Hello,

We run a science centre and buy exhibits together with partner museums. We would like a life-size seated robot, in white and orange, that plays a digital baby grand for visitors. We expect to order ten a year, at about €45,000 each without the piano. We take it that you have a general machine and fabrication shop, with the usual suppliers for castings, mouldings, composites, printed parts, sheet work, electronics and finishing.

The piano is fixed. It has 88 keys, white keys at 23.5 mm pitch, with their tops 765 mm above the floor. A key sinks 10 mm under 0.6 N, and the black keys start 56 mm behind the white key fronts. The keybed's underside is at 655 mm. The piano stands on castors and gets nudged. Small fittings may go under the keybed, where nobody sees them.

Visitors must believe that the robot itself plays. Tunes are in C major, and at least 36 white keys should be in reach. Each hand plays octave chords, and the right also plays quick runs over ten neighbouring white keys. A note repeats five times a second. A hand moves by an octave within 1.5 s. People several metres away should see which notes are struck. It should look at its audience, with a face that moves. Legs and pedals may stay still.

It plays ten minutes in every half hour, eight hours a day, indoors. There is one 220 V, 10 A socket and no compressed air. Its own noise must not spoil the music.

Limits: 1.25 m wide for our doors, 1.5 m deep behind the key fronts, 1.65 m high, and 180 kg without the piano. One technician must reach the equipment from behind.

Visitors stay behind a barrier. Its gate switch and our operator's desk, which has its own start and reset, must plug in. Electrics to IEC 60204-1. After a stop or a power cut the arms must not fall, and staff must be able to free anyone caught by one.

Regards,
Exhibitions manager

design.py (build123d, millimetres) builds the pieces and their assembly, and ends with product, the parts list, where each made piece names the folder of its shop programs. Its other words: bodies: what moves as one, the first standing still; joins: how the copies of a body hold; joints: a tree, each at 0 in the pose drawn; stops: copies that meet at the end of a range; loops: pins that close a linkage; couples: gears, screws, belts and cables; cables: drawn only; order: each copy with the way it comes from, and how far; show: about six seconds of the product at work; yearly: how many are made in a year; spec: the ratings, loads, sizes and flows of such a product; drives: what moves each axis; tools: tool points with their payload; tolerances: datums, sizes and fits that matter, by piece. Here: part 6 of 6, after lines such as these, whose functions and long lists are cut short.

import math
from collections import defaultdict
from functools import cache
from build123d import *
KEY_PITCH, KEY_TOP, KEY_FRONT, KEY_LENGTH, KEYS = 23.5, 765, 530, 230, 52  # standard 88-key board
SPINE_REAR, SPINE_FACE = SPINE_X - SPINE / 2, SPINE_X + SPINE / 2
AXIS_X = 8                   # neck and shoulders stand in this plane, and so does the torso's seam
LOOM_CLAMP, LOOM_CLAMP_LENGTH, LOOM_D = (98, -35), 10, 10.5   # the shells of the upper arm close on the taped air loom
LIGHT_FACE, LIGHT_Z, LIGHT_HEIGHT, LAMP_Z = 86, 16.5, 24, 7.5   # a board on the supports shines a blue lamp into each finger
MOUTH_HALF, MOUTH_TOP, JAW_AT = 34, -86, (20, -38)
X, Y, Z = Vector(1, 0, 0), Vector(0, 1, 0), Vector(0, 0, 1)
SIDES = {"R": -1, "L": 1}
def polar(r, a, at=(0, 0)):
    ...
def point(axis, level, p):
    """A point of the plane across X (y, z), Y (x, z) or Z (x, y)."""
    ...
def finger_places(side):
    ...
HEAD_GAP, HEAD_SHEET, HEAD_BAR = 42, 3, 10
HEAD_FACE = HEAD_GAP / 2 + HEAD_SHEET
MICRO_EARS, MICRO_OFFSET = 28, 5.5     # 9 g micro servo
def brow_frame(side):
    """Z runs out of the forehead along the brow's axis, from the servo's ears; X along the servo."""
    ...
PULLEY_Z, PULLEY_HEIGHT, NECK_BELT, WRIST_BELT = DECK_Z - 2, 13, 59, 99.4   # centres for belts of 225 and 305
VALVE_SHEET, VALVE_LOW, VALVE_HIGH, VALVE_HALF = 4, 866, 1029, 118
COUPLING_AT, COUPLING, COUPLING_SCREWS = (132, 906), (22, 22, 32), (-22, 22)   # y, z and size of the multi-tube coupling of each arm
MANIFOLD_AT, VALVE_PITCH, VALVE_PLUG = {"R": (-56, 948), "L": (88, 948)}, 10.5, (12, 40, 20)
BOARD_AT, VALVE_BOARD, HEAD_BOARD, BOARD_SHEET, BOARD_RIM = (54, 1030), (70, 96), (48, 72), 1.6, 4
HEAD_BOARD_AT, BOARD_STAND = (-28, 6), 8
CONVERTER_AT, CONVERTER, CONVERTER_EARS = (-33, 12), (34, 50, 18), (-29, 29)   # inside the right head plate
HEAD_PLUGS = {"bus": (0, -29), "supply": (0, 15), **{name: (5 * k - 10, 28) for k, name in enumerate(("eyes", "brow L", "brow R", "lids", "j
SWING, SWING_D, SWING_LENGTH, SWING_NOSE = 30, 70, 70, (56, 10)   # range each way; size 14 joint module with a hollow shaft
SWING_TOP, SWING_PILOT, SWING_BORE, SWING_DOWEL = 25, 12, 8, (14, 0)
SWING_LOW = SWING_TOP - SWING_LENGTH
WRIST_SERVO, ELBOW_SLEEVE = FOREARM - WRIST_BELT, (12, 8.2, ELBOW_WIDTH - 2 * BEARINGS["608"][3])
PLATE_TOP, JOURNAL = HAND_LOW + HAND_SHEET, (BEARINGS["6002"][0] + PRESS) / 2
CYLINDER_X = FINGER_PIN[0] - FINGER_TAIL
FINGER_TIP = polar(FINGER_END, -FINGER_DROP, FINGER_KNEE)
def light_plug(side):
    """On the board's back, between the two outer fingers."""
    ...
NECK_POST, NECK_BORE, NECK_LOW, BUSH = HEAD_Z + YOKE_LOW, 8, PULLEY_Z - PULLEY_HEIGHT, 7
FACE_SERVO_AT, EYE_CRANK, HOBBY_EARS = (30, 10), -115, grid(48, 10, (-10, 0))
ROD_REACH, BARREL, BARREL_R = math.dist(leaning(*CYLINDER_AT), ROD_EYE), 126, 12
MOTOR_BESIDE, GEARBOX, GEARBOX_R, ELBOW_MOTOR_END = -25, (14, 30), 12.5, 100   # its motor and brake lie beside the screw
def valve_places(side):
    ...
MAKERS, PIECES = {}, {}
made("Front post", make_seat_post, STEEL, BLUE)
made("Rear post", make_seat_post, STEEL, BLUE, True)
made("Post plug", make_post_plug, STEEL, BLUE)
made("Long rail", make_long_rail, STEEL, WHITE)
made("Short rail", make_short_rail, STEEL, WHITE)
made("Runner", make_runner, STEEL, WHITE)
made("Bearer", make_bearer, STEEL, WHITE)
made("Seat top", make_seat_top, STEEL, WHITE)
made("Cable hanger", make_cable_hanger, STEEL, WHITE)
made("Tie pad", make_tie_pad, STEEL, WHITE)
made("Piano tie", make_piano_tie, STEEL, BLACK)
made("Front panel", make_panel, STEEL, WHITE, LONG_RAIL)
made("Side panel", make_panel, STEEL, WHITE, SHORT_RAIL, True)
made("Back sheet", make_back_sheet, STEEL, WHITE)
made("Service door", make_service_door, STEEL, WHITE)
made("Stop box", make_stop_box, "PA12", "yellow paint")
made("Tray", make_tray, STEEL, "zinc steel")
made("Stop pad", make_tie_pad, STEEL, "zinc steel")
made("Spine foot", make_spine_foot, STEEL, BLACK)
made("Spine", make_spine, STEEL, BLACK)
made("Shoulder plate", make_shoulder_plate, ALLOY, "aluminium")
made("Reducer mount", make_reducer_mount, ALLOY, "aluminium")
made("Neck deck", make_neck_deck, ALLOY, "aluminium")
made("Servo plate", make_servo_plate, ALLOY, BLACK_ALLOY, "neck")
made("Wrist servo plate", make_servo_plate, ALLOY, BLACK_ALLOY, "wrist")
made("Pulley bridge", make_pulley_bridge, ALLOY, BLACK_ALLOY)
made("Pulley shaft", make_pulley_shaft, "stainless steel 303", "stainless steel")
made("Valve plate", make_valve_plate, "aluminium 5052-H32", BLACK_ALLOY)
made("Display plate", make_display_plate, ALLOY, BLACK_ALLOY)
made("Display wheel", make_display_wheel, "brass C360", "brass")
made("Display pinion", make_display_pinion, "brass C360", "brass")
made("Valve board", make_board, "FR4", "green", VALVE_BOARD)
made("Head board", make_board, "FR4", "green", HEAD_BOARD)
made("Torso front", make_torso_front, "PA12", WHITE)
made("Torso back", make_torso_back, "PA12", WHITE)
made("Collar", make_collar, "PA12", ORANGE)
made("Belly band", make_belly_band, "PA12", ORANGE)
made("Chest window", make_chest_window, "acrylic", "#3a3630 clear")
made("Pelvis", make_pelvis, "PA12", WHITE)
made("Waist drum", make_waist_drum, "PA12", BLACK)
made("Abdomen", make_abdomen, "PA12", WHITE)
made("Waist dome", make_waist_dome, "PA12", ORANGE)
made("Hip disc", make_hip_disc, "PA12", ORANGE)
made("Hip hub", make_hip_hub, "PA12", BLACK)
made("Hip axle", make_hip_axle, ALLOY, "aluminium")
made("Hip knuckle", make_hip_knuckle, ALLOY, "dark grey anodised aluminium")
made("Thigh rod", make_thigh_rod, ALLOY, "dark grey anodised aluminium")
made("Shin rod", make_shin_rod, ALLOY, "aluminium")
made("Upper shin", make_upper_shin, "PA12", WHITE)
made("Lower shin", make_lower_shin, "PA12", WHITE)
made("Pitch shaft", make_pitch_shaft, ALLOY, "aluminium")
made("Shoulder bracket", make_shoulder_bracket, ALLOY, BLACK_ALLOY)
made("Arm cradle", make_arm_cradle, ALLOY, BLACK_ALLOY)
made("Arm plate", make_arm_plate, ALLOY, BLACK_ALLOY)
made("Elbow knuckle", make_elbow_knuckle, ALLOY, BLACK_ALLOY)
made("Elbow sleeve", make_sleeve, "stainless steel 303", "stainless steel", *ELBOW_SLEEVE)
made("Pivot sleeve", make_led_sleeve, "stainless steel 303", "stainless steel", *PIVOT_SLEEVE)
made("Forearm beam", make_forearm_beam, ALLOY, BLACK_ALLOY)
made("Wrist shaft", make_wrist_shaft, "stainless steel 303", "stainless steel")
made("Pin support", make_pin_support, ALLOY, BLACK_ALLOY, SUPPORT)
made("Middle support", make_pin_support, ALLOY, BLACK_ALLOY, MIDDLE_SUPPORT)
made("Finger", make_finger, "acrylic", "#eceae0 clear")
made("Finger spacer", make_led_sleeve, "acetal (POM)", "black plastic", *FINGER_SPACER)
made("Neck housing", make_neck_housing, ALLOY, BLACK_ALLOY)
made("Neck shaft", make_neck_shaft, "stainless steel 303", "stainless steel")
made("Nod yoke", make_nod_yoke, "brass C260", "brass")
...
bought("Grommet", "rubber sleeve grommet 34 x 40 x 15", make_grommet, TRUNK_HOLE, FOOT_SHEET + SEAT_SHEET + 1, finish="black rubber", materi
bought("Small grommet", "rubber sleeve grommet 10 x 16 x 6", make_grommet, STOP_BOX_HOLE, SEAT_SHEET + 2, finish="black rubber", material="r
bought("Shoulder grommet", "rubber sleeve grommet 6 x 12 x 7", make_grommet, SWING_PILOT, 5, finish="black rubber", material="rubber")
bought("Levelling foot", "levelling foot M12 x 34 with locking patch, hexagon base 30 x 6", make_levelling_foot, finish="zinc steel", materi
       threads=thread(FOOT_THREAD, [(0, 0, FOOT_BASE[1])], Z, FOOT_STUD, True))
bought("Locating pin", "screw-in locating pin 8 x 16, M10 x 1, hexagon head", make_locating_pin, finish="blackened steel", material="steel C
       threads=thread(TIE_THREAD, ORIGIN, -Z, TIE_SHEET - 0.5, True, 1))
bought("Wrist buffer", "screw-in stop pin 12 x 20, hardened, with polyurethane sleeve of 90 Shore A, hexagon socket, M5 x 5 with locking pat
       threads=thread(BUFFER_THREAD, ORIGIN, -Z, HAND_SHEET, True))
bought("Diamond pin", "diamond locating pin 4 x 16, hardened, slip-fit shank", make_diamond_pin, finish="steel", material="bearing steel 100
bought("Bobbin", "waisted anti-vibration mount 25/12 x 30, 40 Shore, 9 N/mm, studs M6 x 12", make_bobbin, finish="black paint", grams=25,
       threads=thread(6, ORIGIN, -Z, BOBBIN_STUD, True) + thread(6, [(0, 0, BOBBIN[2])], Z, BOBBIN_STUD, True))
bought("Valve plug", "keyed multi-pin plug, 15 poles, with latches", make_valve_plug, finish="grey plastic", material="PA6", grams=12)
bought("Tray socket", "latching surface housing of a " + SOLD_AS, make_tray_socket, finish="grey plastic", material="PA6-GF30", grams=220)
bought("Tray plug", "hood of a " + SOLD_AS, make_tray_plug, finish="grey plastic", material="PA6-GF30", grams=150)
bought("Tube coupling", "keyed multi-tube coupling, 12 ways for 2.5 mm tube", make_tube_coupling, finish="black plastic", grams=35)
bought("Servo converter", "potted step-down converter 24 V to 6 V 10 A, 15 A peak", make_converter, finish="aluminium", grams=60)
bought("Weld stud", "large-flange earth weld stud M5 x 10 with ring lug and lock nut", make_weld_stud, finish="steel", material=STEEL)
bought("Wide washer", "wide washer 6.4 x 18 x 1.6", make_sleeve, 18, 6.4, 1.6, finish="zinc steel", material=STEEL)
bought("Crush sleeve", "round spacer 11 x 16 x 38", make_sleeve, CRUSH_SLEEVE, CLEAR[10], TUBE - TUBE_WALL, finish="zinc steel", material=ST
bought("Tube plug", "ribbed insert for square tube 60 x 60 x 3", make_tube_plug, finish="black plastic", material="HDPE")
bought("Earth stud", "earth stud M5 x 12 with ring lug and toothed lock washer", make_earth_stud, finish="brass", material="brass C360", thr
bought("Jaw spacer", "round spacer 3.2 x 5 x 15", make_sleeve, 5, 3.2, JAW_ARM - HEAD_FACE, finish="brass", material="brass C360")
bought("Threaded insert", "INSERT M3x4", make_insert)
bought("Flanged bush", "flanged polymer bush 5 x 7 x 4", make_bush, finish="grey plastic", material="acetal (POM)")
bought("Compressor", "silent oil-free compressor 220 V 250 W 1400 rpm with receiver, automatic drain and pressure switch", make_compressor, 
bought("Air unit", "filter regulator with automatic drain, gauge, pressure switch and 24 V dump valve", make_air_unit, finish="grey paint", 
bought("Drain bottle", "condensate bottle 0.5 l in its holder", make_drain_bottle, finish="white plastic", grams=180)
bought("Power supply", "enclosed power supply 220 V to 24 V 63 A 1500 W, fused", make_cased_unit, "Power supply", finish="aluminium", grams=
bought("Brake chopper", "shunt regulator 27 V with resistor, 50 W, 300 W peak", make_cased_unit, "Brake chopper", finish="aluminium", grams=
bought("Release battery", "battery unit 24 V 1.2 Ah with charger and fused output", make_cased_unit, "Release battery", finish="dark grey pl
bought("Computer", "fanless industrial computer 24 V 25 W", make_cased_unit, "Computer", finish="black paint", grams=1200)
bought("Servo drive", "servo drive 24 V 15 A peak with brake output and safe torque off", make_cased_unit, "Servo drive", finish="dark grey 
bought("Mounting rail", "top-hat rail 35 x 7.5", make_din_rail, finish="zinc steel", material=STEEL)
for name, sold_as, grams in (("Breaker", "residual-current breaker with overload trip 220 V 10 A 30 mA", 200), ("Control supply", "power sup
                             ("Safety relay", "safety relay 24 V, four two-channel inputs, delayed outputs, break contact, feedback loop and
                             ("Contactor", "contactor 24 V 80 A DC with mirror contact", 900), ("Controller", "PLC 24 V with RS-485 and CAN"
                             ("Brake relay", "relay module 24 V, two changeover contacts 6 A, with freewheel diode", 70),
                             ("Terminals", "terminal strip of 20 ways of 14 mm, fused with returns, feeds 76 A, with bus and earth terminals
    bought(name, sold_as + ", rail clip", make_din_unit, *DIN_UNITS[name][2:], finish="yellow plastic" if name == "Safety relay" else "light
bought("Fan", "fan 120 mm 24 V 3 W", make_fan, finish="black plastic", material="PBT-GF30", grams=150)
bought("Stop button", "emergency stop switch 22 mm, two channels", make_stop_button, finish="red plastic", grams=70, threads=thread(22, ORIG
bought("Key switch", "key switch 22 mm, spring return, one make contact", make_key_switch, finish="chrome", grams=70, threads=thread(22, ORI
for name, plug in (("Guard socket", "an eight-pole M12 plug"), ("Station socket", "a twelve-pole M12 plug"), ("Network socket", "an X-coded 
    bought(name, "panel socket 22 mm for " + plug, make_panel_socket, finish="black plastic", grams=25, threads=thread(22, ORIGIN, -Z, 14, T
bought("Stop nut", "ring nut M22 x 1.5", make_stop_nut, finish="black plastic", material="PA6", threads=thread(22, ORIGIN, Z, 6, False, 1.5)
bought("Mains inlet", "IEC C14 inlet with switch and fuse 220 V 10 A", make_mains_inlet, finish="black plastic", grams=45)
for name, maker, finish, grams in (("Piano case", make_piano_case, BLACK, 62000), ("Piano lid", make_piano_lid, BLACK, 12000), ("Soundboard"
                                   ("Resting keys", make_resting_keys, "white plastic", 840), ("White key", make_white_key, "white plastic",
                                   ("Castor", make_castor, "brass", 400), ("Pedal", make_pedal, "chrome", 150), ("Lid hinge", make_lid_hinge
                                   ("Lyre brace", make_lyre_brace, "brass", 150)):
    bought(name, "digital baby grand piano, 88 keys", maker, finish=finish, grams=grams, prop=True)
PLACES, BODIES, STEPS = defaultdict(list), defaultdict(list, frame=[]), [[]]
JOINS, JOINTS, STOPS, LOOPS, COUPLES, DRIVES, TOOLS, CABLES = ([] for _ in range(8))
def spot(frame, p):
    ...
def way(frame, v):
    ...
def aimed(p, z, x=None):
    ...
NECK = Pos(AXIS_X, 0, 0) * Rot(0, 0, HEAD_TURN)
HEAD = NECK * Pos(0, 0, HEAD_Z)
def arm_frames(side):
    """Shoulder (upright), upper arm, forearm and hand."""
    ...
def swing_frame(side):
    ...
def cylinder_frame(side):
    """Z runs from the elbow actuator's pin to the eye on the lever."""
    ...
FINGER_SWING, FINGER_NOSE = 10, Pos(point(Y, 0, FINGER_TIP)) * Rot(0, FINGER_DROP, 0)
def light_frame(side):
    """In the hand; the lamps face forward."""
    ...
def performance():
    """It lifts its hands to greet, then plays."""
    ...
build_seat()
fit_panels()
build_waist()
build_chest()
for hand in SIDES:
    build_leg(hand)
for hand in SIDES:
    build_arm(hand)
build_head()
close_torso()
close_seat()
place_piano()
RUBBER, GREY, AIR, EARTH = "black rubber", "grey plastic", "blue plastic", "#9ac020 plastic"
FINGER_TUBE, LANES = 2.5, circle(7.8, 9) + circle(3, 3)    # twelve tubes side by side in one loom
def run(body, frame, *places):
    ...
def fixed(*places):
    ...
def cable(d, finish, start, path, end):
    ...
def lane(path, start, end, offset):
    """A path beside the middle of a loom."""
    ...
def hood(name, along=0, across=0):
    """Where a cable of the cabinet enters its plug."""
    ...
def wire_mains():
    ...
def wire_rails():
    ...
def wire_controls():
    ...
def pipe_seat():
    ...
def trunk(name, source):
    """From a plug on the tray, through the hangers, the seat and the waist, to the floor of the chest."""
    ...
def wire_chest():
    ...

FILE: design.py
def wire_arm(side):
    s, shoulder, (arm, forearm, wrist) = SIDES[side], swing_frame(side), arm_frames(side)[1:]
    yoke, upper, fore, hand, barrel = (f"{name} {side}" for name in ("shoulder", "upper arm", "forearm", "hand", "elbow cylinder"))
    gland, line = Vector(*polar(SWING_D / 2, s * -100), -27), cylinder_frame(side)
    cable(7, RUBBER, Z, trunk(f"arm {side}", hood("bus", 9, s * 10)) + fixed((30, s * 42, 822), (-6, s * 90, 862), (-24, s * 130, 945), (-22, s * 138, 1000), (-8, s * 172, 1027))
          + run(yoke, shoulder, gland + (-3, -s * 22, -2), gland), way(shoulder, (0.2, s, 0)))
    over = [point(X, 0, polar(13.5, 90 - s * a, (s * 13.5, SWING_TOP + 6))) for a in (90, 45, 0, -45, -90)]   # over the bracket and down the hollow shaft
    cable(4, RUBBER, way(shoulder, Z), run(yoke, shoulder, (0, s * 27, SWING_TOP), *over, (0, 0, SWING_TOP)) + run(upper, shoulder, (0, 0, SWING_LOW - 6), (0, 0, SWING_LOW - 12))
          + run(upper, arm, (70, s * 9, -41), (100, s * 14, -33), (135, s * 14, -33))
          + run(barrel, line, (*polar(BARREL_R, s * -135, (MOTOR_BESIDE, 0)), 70)), way(line, (1, 0.6 * s, 1.6)))
    elbow_slack = [(-3, s * 7, -26), (15, s * 19, -23), (27, s * 26, -18), (40, s * 28, -17), (52, s * 23, -19), (62, s * 14, -21)]   # a bow gives what the bent elbow draws out
    wrist_slack = [(140, s * 1, -26), (149, s * -4, -26), (166, s * -4, -22), (176, s * 8, -19), (183, s * 20, -21), (194, s * 26, -25)]   # and another what the turned wrist does
    cable(4, RUBBER, way(line, Z), run(barrel, line, (MOTOR_BESIDE, s * -5, ELBOW_MOTOR_END)) + run(upper, arm, (222, s * 8, -8), (250, s * 9, -22))
          + run(fore, forearm, *elbow_slack, (WRIST_SERVO - 35.25, s * 6, -22)), X)
    lamps = (light_frame(side) * Pos(*light_plug(side))).position
    past_buffer = [(2, s * 31, -21), (20, s * 38, -15), (31, s * 37, 4), (46, s * 29, 20), (66, lamps.Y, LIGHT_Z + 1)]   # outboard of it, away from the tongue
    cable(3, RUBBER, X, run(fore, forearm, (WRIST_SERVO + 11.25, s * 6, -26), *wrist_slack) + run(hand, wrist, *past_buffer, lamps), X)
    through = [(SPINE_FACE + VALVE_SHEET + COUPLING[0] / 2 + 2, s * COUPLING_AT[0], COUPLING_AT[1] + z) for z in (-20, -10, 10, 22, 32)]
    service_loop = [(56, s * 135, 965), (44, s * 141, 1000), (16, s * 153, 1020), (10, s * 175, 1026)]   # it gives the 40 that a raised and swung arm draws out
    clamped = [(LOOM_CLAMP[0] + along, 0, LOOM_CLAMP[1]) for along in (-12, -2, LOOM_CLAMP_LENGTH + 2, LOOM_CLAMP_LENGTH + 14)]
    loom = (fixed((62, s * 118, 866), (40, s * 128, 866), *through, *service_loop)
            + run(upper, arm, (38, -s * 38, -24), (62, -s * 16, -33), *clamped, (205, -s * 3, -29), (258, -s * 3, -25))
            + run(fore, forearm, (-2, -s * 4, -25), (45, -s * 12, -25), (80, -s * 22, -22), (125, -s * 22, -23), (150, -s * 17, -24), (176, -s * 10, -23))
            + run(hand, wrist, (-10, -s * 17, -41)))
    y, z = MANIFOLD_AT[side]
    for k, (level, finger) in enumerate(zip(valve_places(side), finger_places(side))):
        port, bow = Vector(SPINE_FACE + VALVE_SHEET + 58, y + 14, z + level), 16 + 2.6 * k
        aside = finger + s * 18
        gap = finger - math.copysign(KEY_PITCH / 2, aside)
        along = [(14, gap - math.copysign(24, aside), -42 + LANES[k][1])] if abs(aside) > 60 else []
        cable(FINGER_TUBE, "clear", X, fixed(port, (port.X + bow, port.Y + s * (bow - 14) / 3, port.Z - 0.9 * bow)) + lane(loom, (-1, 0.5 * s, -0.4), X, LANES[k])
              + run(hand, wrist, *along, (CYLINDER_X, gap, -38), (88, gap, -36), (104, (gap + finger) / 2, -52), (86, finger, -68), (60, finger, -68), (CYLINDER_X, finger, PLATE_TOP - 31)), Z)

def wire_head():
    card = HEAD * aimed(point(Y, HEAD_FACE + BOARD_STAND + BOARD_SHEET, HEAD_BOARD_AT), Y, -X)
    lead = lambda name, *places: run("head", card, HEAD_PLUGS[name]) + run("head", HEAD, *places)
    cable(4, RUBBER, -X, fixed((AXIS_X + NECK_BELT - 11.25, 0, 1047), (28, 0, 1047)) + run("neck", NECK, (0, 0, NECK_LOW - 6), (0, 0, NECK_LOW + 14), (0, 0, NECK_POST - 15), (0, 0, NECK_POST + 4), (-2, 0, NECK_POST + 13))
          + run("head", HEAD, (-30, 0, -116), (-40, 0, -94), (-17, 0, -80)), way(HEAD, X))
    cable(4, RUBBER, way(HEAD, Y), lead("bus", (-40, 54, -34), (-62, 34, -56), (-48, 8, -68), (-17, 6, -64)), way(HEAD, X))
    x, z = CONVERTER_AT
    cable(3, RUBBER, way(HEAD, -X), run("head", HEAD, (-17, -10, -62), (-30, -11, -49), (x + 6, -12, z - CONVERTER[1] / 2)), way(HEAD, Z))
    cable(4, RUBBER, way(HEAD, Y), lead("supply", (-46, 56, 19), (-70, 40, 17), (-72, 4, 15), (x - CONVERTER[0] / 2, -12, z)), way(HEAD, X))
    brow = lambda s: spot(brow_frame(s), (MICRO_OFFSET, 0, -20))
    for name, places, end in (("eyes", [(-8, 56, 28), (8, 63, 16), (14, HEAD_GAP / 2 + 27, 10)], -Y), ("brow L", [(-12, 54, 40), (25, 44, 41), brow(1)], way(brow_frame(1), Z)),
                              ("brow R", [(-42, 54, 40), (-66, 20, 40), (-56, -30, 40), (10, -34, 40), brow(-1)], way(brow_frame(-1), Z)),
                              ("lids", [(-46, 51, 33), (-66, 20, 30), (-52, -36, 20), (FACE_SERVO_AT[0] - 30, -42, 10)], X),
                              ("jaw", [(-50, 48, 27), (-64, 20, 8), (-42, 0, -24), (JAW_AT[0] - 30, -4, JAW_AT[1])], X)):
        cable(2.5, RUBBER, way(HEAD, Y), lead(name, *places), way(HEAD, end))


def wire_piano():
    """Its own lead hangs in a loop under the keyboard."""
    cable(6, RUBBER, -Z, fixed(*((720, y, z) for y, z in ((-520, 655), (-481, 495), (-394, 398), (-285, 328), (-176, 325), (-120, 420), (-100, 655)))), Z)


wire_mains()
wire_rails()
wire_controls()
pipe_seat()
wire_chest()
wire_piano()
for hand in SIDES:
    wire_arm(hand)
wire_head()


def copies(name):
    shape = MAKERS[name]()
    return [place * shape for place in PLACES[name]]


if __name__ == "__main__":
    assembly = Compound(children=[
        *copies("Front post"),  # Front post
        *copies("Rear post"),  # Rear post
        *copies("Post plug"),  # Post plug
        *copies("Long rail"),  # Long rail
        *copies("Short rail"),  # Short rail
        *copies("Runner"),  # Runner
        *copies("Bearer"),  # Bearer
        *copies("Seat top"),  # Seat top
        *copies("Cable hanger"),  # Cable hanger
        *copies("Tie pad"),  # Tie pad
        *copies("Piano tie"),  # Piano tie
        *copies("Front panel"),  # Front panel
        *copies("Side panel"),  # Side panel
        *copies("Back sheet"),  # Back sheet
        *copies("Service door"),  # Service door
        *copies("Stop box"),  # Stop box
        *copies("Stop pad"),  # Stop pad
        *copies("Tray"),  # Tray
        *copies("Spine foot"),  # Spine foot
        *copies("Spine"),  # Spine
        *copies("Shoulder plate"),  # Shoulder plate
        *copies("Reducer mount"),  # Reducer mount
        *copies("Neck deck"),  # Neck deck
        *copies("Servo plate"),  # Servo plate
        *copies("Wrist servo plate"),  # Wrist servo plate
        *copies("Pulley bridge"),  # Pulley bridge
        *copies("Pulley shaft"),  # Pulley shaft
        *copies("Valve plate"),  # Valve plate
        *copies("Display plate"),  # Display plate
        *copies("Display wheel"),  # Display wheel
        *copies("Display pinion"),  # Display pinion
        *copies("Valve board"),  # Valve board
        *copies("Head board"),  # Head board
        *copies("Torso front"),  # Torso front
        *copies("Torso back"),  # Torso back
        *copies("Collar"),  # Collar
        *copies("Belly band"),  # Belly band
        *copies("Chest window"),  # Chest window
        *copies("Pelvis"),  # Pelvis
        *copies("Waist drum"),  # Waist drum
        *copies("Abdomen"),  # Abdomen
        *copies("Waist dome"),  # Waist dome
        *copies("Hip disc"),  # Hip disc
        *copies("Hip hub"),  # Hip hub
        *copies("Hip axle"),  # Hip axle
        *copies("Hip knuckle"),  # Hip knuckle
        *copies("Thigh rod"),  # Thigh rod
        *copies("Shin rod"),  # Shin rod
        *copies("Upper shin"),  # Upper shin
        *copies("Lower shin"),  # Lower shin
        *copies("Pitch shaft"),  # Pitch shaft
        *copies("Shoulder bracket"),  # Shoulder bracket
        *copies("Arm cradle"),  # Arm cradle
        *copies("Arm plate"),  # Arm plate
        *copies("Elbow knuckle"),  # Elbow knuckle
        *copies("Elbow sleeve"),  # Elbow sleeve
        *copies("Pivot sleeve"),  # Pivot sleeve
        *copies("Forearm beam"),  # Forearm beam
        *copies("Wrist shaft"),  # Wrist shaft
        *copies("Pin support"),  # Pin support
        *copies("Middle support"),  # Middle support
        *copies("Finger"),  # Finger
        *copies("Finger spacer"),  # Finger spacer
        *copies("Neck housing"),  # Neck housing
        *copies("Neck shaft"),  # Neck shaft
        *copies("Nod yoke"),  # Nod yoke
        *copies("Head bar"),  # Head bar
        *copies("Face link"),  # Face link
        *copies("Eye shaft"),  # Eye shaft
        *copies("Eye crank"),  # Eye crank
        *copies("Face"),  # Face
        *copies("Skull"),  # Skull
        *copies("Ear"),  # Ear
        *copies("Jaw"),  # Jaw
        *copies("Lids"),  # Lids
        *copies("Pupil"),  # Pupil
        *copies("Brow"),  # Brow
        *copies("Shoe R"),  # Shoe R
        *copies("Knee R"),  # Knee R
        *copies("Shoulder cap R"),  # Shoulder cap R
        *copies("Upper arm outer R"),  # Upper arm outer R
        *copies("Upper arm inner R"),  # Upper arm inner R
        *copies("Forearm outer R"),  # Forearm outer R
        *copies("Forearm inner R"),  # Forearm inner R
        *copies("Hand cover R"),  # Hand cover R
        *copies("Hand plate R"),  # Hand plate R
        *copies("Light board R"),  # Light board R
        *copies("Finger pin R"),  # Finger pin R
        *copies("Head plate R"),  # Head plate R
        *copies("Eyeball R"),  # Eyeball R
        *copies("Manifold R"),  # Manifold R
        *copies("Shoe L"),  # Shoe L
        *copies("Knee L"),  # Knee L
        *copies("Shoulder cap L"),  # Shoulder cap L
        *copies("Upper arm outer L"),  # Upper arm outer L
        *copies("Upper arm inner L"),  # Upper arm inner L
        *copies("Forearm outer L"),  # Forearm outer L
        *copies("Forearm inner L"),  # Forearm inner L
        *copies("Hand cover L"),  # Hand cover L
        *copies("Hand plate L"),  # Hand plate L
        *copies("Light board L"),  # Light board L
        *copies("Finger pin L"),  # Finger pin L
        *copies("Head plate L"),  # Head plate L
        *copies("Eyeball L"),  # Eyeball L
        *copies("Manifold L"),  # Manifold L
        *copies("Bearing 608 inner"),  # Bearing 608 inner
        *copies("Bearing 608 outer"),  # Bearing 608 outer
        *copies("Bearing 6002 inner"),  # Bearing 6002 inner
        *copies("Bearing 6002 outer"),  # Bearing 6002 outer
        *copies("Bearing 623 inner"),  # Bearing 623 inner
        *copies("Bearing 623 outer"),  # Bearing 623 outer
        *copies("Bearing 688 inner"),  # Bearing 688 inner
        *copies("Bearing 688 outer"),  # Bearing 688 outer
        *copies("Bearing 6704 inner"),  # Bearing 6704 inner
        *copies("Bearing 6704 outer"),  # Bearing 6704 outer
        *copies("Pitch motor"),  # Pitch motor
        *copies("Pitch rotor"),  # Pitch rotor
        *copies("Reducer case"),  # Reducer case
        *copies("Flexspline"),  # Flexspline
        *copies("Wave generator"),  # Wave generator
        *copies("Swing actuator"),  # Swing actuator
        *copies("Swing output"),  # Swing output
        *copies("Elbow cylinder"),  # Elbow cylinder
        *copies("Elbow rod"),  # Elbow rod
        *copies("Bus servo"),  # Bus servo
        *copies("Bus servo shaft"),  # Bus servo shaft
        *copies("Nod servo"),  # Nod servo
        *copies("Nod horns"),  # Nod horns
        *copies("Face servo"),  # Face servo
        *copies("Face horn"),  # Face horn
        *copies("Brow servo"),  # Brow servo
        *copies("Brow spline"),  # Brow spline
        *copies("Display motor"),  # Display motor
        *copies("Display shaft"),  # Display shaft
        *copies("Finger cylinder"),  # Finger cylinder
        *copies("Cylinder rod"),  # Cylinder rod
        *copies("Cylinder nut"),  # Cylinder nut
        *copies("Finger tip"),  # Finger tip
        *copies("Large pulley"),  # Large pulley
        *copies("Small pulley"),  # Small pulley
        *copies("Wrist belt"),  # Wrist belt
        *copies("Neck belt"),  # Neck belt
        *copies("Elbow pin"),  # Elbow pin
        *copies("Rod pin"),  # Rod pin
        *copies("Link pin"),  # Link pin
        *copies("Wheel pin"),  # Wheel pin
        *copies("Board standoff"),  # Board standoff
        *copies("Display standoff"),  # Display standoff
        *copies("Servo standoff"),  # Servo standoff
        *copies("Elbow shim"),  # Elbow shim
        *copies("Wheel shim"),  # Wheel shim
        *copies("Thick washer"),  # Thick washer
        *copies("Pin spacer"),  # Pin spacer
        *copies("Servo washer"),  # Servo washer
        *copies("Spine sleeve"),  # Spine sleeve
        *copies("Grommet"),  # Grommet
        *copies("Small grommet"),  # Small grommet
        *copies("Shoulder grommet"),  # Shoulder grommet
        *copies("Levelling foot"),  # Levelling foot
        *copies("Locating pin"),  # Locating pin
        *copies("Wrist buffer"),  # Wrist buffer
        *copies("Diamond pin"),  # Diamond pin
        *copies("Bobbin"),  # Bobbin
        *copies("Valve plug"),  # Valve plug
        *copies("Tray socket"),  # Tray socket
        *copies("Tray plug"),  # Tray plug
        *copies("Tube coupling"),  # Tube coupling
        *copies("Servo converter"),  # Servo converter
        *copies("Weld stud"),  # Weld stud
        *copies("Wide washer"),  # Wide washer
        *copies("Crush sleeve"),  # Crush sleeve
        *copies("Tube plug"),  # Tube plug
        *copies("Earth stud"),  # Earth stud
        *copies("Jaw spacer"),  # Jaw spacer
        *copies("Threaded insert"),  # Threaded insert
        *copies("Flanged bush"),  # Flanged bush
        *copies("Compressor"),  # Compressor
        *copies("Air unit"),  # Air unit
        *copies("Drain bottle"),  # Drain bottle
        *copies("Power supply"),  # Power supply
        *copies("Brake chopper"),  # Brake chopper
        *copies("Release battery"),  # Release battery
        *copies("Computer"),  # Computer
        *copies("Servo drive"),  # Servo drive
        *copies("Mounting rail"),  # Mounting rail
        *copies("Breaker"),  # Breaker
        *copies("Control supply"),  # Control supply
        *copies("Safety relay"),  # Safety relay
        *copies("Contactor"),  # Contactor
        *copies("Controller"),  # Controller
        *copies("Brake relay"),  # Brake relay
        *copies("Terminals"),  # Terminals
        *copies("Fan"),  # Fan
        *copies("Stop button"),  # Stop button
        *copies("Key switch"),  # Key switch
        *copies("Guard socket"),  # Guard socket
        *copies("Station socket"),  # Station socket
        *copies("Network socket"),  # Network socket
        *copies("Stop nut"),  # Stop nut
        *copies("Mains inlet"),  # Mains inlet
        *copies("Piano case"),  # Piano case
        *copies("Piano lid"),  # Piano lid
        *copies("Soundboard"),  # Soundboard
        *copies("Resting keys"),  # Resting keys
        *copies("White key"),  # White key
        *copies("Black keys"),  # Black keys
        *copies("Castor"),  # Castor
        *copies("Pedal"),  # Pedal
        *copies("Lid hinge"),  # Lid hinge
        *copies("Lyre brace"),  # Lyre brace
        *copies("Cap screw M10x70"),  # Cap screw M10x70
        *copies("Washer M10"),  # Washer M10
        *copies("Lock nut M10"),  # Lock nut M10
        *copies("Tapping screw 4.2x16"),  # Tapping screw 4.2x16
        *copies("Washer M4"),  # Washer M4
        *copies("Tapping screw 4.2x9.5"),  # Tapping screw 4.2x9.5
        *copies("Button screw M4x35"),  # Button screw M4x35
        *copies("Lock nut M4"),  # Lock nut M4
        *copies("Washer M8"),  # Washer M8
        *copies("Cap screw M8x20"),  # Cap screw M8x20
        *copies("Tapping screw 3.5x13"),  # Tapping screw 3.5x13
        *copies("Tapping screw 4.2x55"),  # Tapping screw 4.2x55
        *copies("Button screw M5x20"),  # Button screw M5x20
        *copies("Set screw M3x8"),  # Set screw M3x8
        *copies("Button screw M2.5x8"),  # Button screw M2.5x8
        *copies("Button screw M3x10"),  # Button screw M3x10
        *copies("Dowel 3x16"),  # Dowel 3x16
        *copies("Dowel 3x12"),  # Dowel 3x12
        *copies("Button screw M4x14"),  # Button screw M4x14
        *copies("Washer M5"),  # Washer M5
        *copies("Button screw M5x16"),  # Button screw M5x16
        *copies("Dowel 4x16"),  # Dowel 4x16
        *copies("Cap screw M4x12"),  # Cap screw M4x12
        *copies("O-ring 58x1.5"),  # O-ring 58x1.5
        *copies("Cap screw M4x16"),  # Cap screw M4x16
        *copies("Cap screw M3x10"),  # Cap screw M3x10
        *copies("Dowel 6x12"),  # Dowel 6x12
        *copies("Cap screw M5x16"),  # Cap screw M5x16
        *copies("Cap screw M4x22"),  # Cap screw M4x22
        *copies("Cap screw M4x8"),  # Cap screw M4x8
        *copies("Cap screw M6x80"),  # Cap screw M6x80
        *copies("Lock nut M6"),  # Lock nut M6
        *copies("Button screw M3x6"),  # Button screw M3x6
        *copies("Cap screw M1.6x6"),  # Cap screw M1.6x6
        *copies("Button screw M4x10"),  # Button screw M4x10
        *copies("Tapping screw 3.5x16"),  # Tapping screw 3.5x16
        *copies("Cap screw M8x70"),  # Cap screw M8x70
        *copies("Cap screw M8x35"),  # Cap screw M8x35
        *copies("Cap screw M8x60"),  # Cap screw M8x60
        *copies("Cap screw M5x25"),  # Cap screw M5x25
        *copies("Dowel 5x50"),  # Dowel 5x50
        *copies("Cap screw M5x55"),  # Cap screw M5x55
        *copies("Dowel 4x14"),  # Dowel 4x14
        *copies("Dowel 5x40"),  # Dowel 5x40
        *copies("Button screw M3x12"),  # Button screw M3x12
        *copies("Button screw M6x12"),  # Button screw M6x12
        *copies("Cap screw M5x45"),  # Cap screw M5x45
        *copies("Lock nut M5"),  # Lock nut M5
        *copies("Washer M6"),  # Washer M6
        *copies("Tapping screw 2.9x13"),  # Tapping screw 2.9x13
        *copies("Dowel 4x10"),  # Dowel 4x10
        *copies("Dome nut M5"),  # Dome nut M5
        *copies("Button screw M3x8"),  # Button screw M3x8
        *copies("Cap screw M4x10"),  # Cap screw M4x10
        *copies("Set screw M3x4"),  # Set screw M3x4
        *copies("Cap screw M3x22"),  # Cap screw M3x22
        *copies("Tapping screw 2.2x9.5"),  # Tapping screw 2.2x9.5
        *copies("Cap screw M2x8"),  # Cap screw M2x8
        *copies("Button screw M4x12"),  # Button screw M4x12
        *copies("Tapping screw 4.2x19"),  # Tapping screw 4.2x19
        *copies("Clinch nut M5"),  # Clinch nut M5
        *copies("Lock nut M3"),  # Lock nut M3
        *copies("Tapping screw 4.2x13"),  # Tapping screw 4.2x13
        *copies("Cap screw M8x40"),  # Cap screw M8x40
        *copies("Button screw M4x5"),  # Button screw M4x5
        *copies("Cap screw M4x6"),  # Cap screw M4x6
        *copies("Button screw M5x10"),  # Button screw M5x10
        *copies("Cap screw M8x16"),  # Cap screw M8x16
    ])

product = {
    "name": "Piano-playing robot",
    "yearly": 10,
    "pieces": PIECES,
    "bodies": dict(BODIES),
    "joins": JOINS,
    "joints": JOINTS,
    "stops": STOPS,
    "loops": LOOPS,
    "couples": COUPLES,
    "drives": DRIVES,
    "tools": TOOLS,
    # The dowel holes of these pairs are reamed through both pieces while they are bolted together; a bridge with a mandrel in both bearing seats
    "tolerances": {"together": [["Spine", "Shoulder plate"], *(["Wrist shaft", f"Hand plate {side}"] for side in SIDES),
                                ["Elbow knuckle", "Forearm beam"], ["Servo plate", "Pulley bridge"], ["Wrist servo plate", "Pulley bridge"]]},
    # Electrics
    #   All that leaves the tray goes by six coded connectors behind the door: mains, air, pitch R, pitch L, bus and controls. Unplugged, the tray comes out with its own wiring.
    #   220 V 10 A: fused inlet > mains connector > 30 mA breaker > both supplies and the compressor, in three-core cable.
    #   Earth: from the inlet to studs on the back sheet and the frame, and from the frame to the door and each panel; through the mains connector to the tray's stud and the earth terminal.
    #   24 V 5 A, always on: control supply > 2 x 1 mm2 > fused terminals > computer (1 A), PLC (0.5 A), safety relay and contactor coils (1 A), two fans (0.13 A each).
    #     Control supply > release battery 24 V 1.2 Ah (charger 0.3 A) > break contact of the safety relay, closed when that is dead > brake relays (0.3 A each, with the brake).
    #   24 V 63 A, drives: power supply > 16 mm2 single cores > two contactors in series > fused terminals > servo drives, arm, neck and valve cables.
    #     The peaks add up to 2 x 13 + 2 x (8 + 3 + 1) + 1 + 2 + 3 + 1 = 57 A. The chopper takes what the arms give back when they are lowered.
    #   6 V 10 A: converter in the head > head board > five servos (9 A at stall). 3.3 V, behind a diode and a capacitor, and 5 V 0.1 A: regulators on the boards.
    #   Stop buttons on the seat, at the back and at the operator's station, and the barrier's gate or light curtain: two channels each > safety relay.
    #     It vents the air at once; the drives stop and their brakes close; after 0.3 s it takes their torque off and drops both contactors, whose mirror contacts it checks.
    #   The operator's station stands outside the barrier, in sight of the figure; as a cabinet of its own it is left out, and its leads end at the station and network sockets.
    #     It has a stop, the only reset (safety relay), a separate start (PLC input) and the tune panel (Ethernet to the computer). A reset alone starts nothing.
    #   Brake release: each arm has its own key switch in the torso's back, with one key for both. It is live only after a stop or in a power cut, and springs back when let go.
    #     Its relay takes that arm's pitch brake off the drive and feeds it from the release battery. One hand turns the key while the other carries the arm; the other arm stays braked.
    #   Pitch motors (13 A peak) and their brakes: a servo drive each (15 A peak, brake output), 7 mm cable; absolute encoders: 5 mm cable to that drive.
    #   Swing actuator (8 A peak) and elbow actuator (3 A), each with its brake, and wrist servo (1 A): own drivers and absolute encoders, so that nothing is homed,
    #     on one 7 mm cable to each arm, with 2 x 1.5 mm2 and the bus pair, which goes on as a 4 mm lead through the swing actuator's hollow shaft.
    #   Finger lamps (blue, 10 mA each): sink drivers of the light board in each hand, on a 3 mm lead from the wrist servo, with 24 V and the bus pair.
    #   Neck servo (1 A), nod servo (2 A), converter (3 A) and head board: own drivers, on the neck cable, which runs up the hollow neck shaft.
    #   Eye, lid, jaw and brow servos: pulse outputs of the head board, 2.5 mm leads.
    #   Twenty valve coils (25 mA each) and the chest motor (50 mA): sink drivers of the valve boards, 4 mm looms and a 2 mm lead.
    #   The PLC is master of the RS-485 bus and commands the servo drives over CAN; the computer holds the tunes.
    #   Air at 0.4 MPa: compressor > air unit, whose pressure switch reports to the PLC > air connector > 6 mm hoses > manifolds > a coupling for each arm > a 2.5 mm tube to each finger cylinder.
    #   The receiver and the filter drain into the bottle.
    "cables": CABLES,
    "order": STEPS[0],
    "show": performance(),
    "spec": {"grams": 143000, "volts": 220, "watts": 1870,
             # A key asks 0.6 N; a finger gives 2 N at least, from the 7.4 N that its cylinder has left at the end of the stroke
             "work": [{"drive": "rod R5", "by": "fluid", "out": "finger R5", "travel": FINGER_SWING, "newtons": round(2 * FINGER_TIP[0]), "rated": 7.4}]},
}
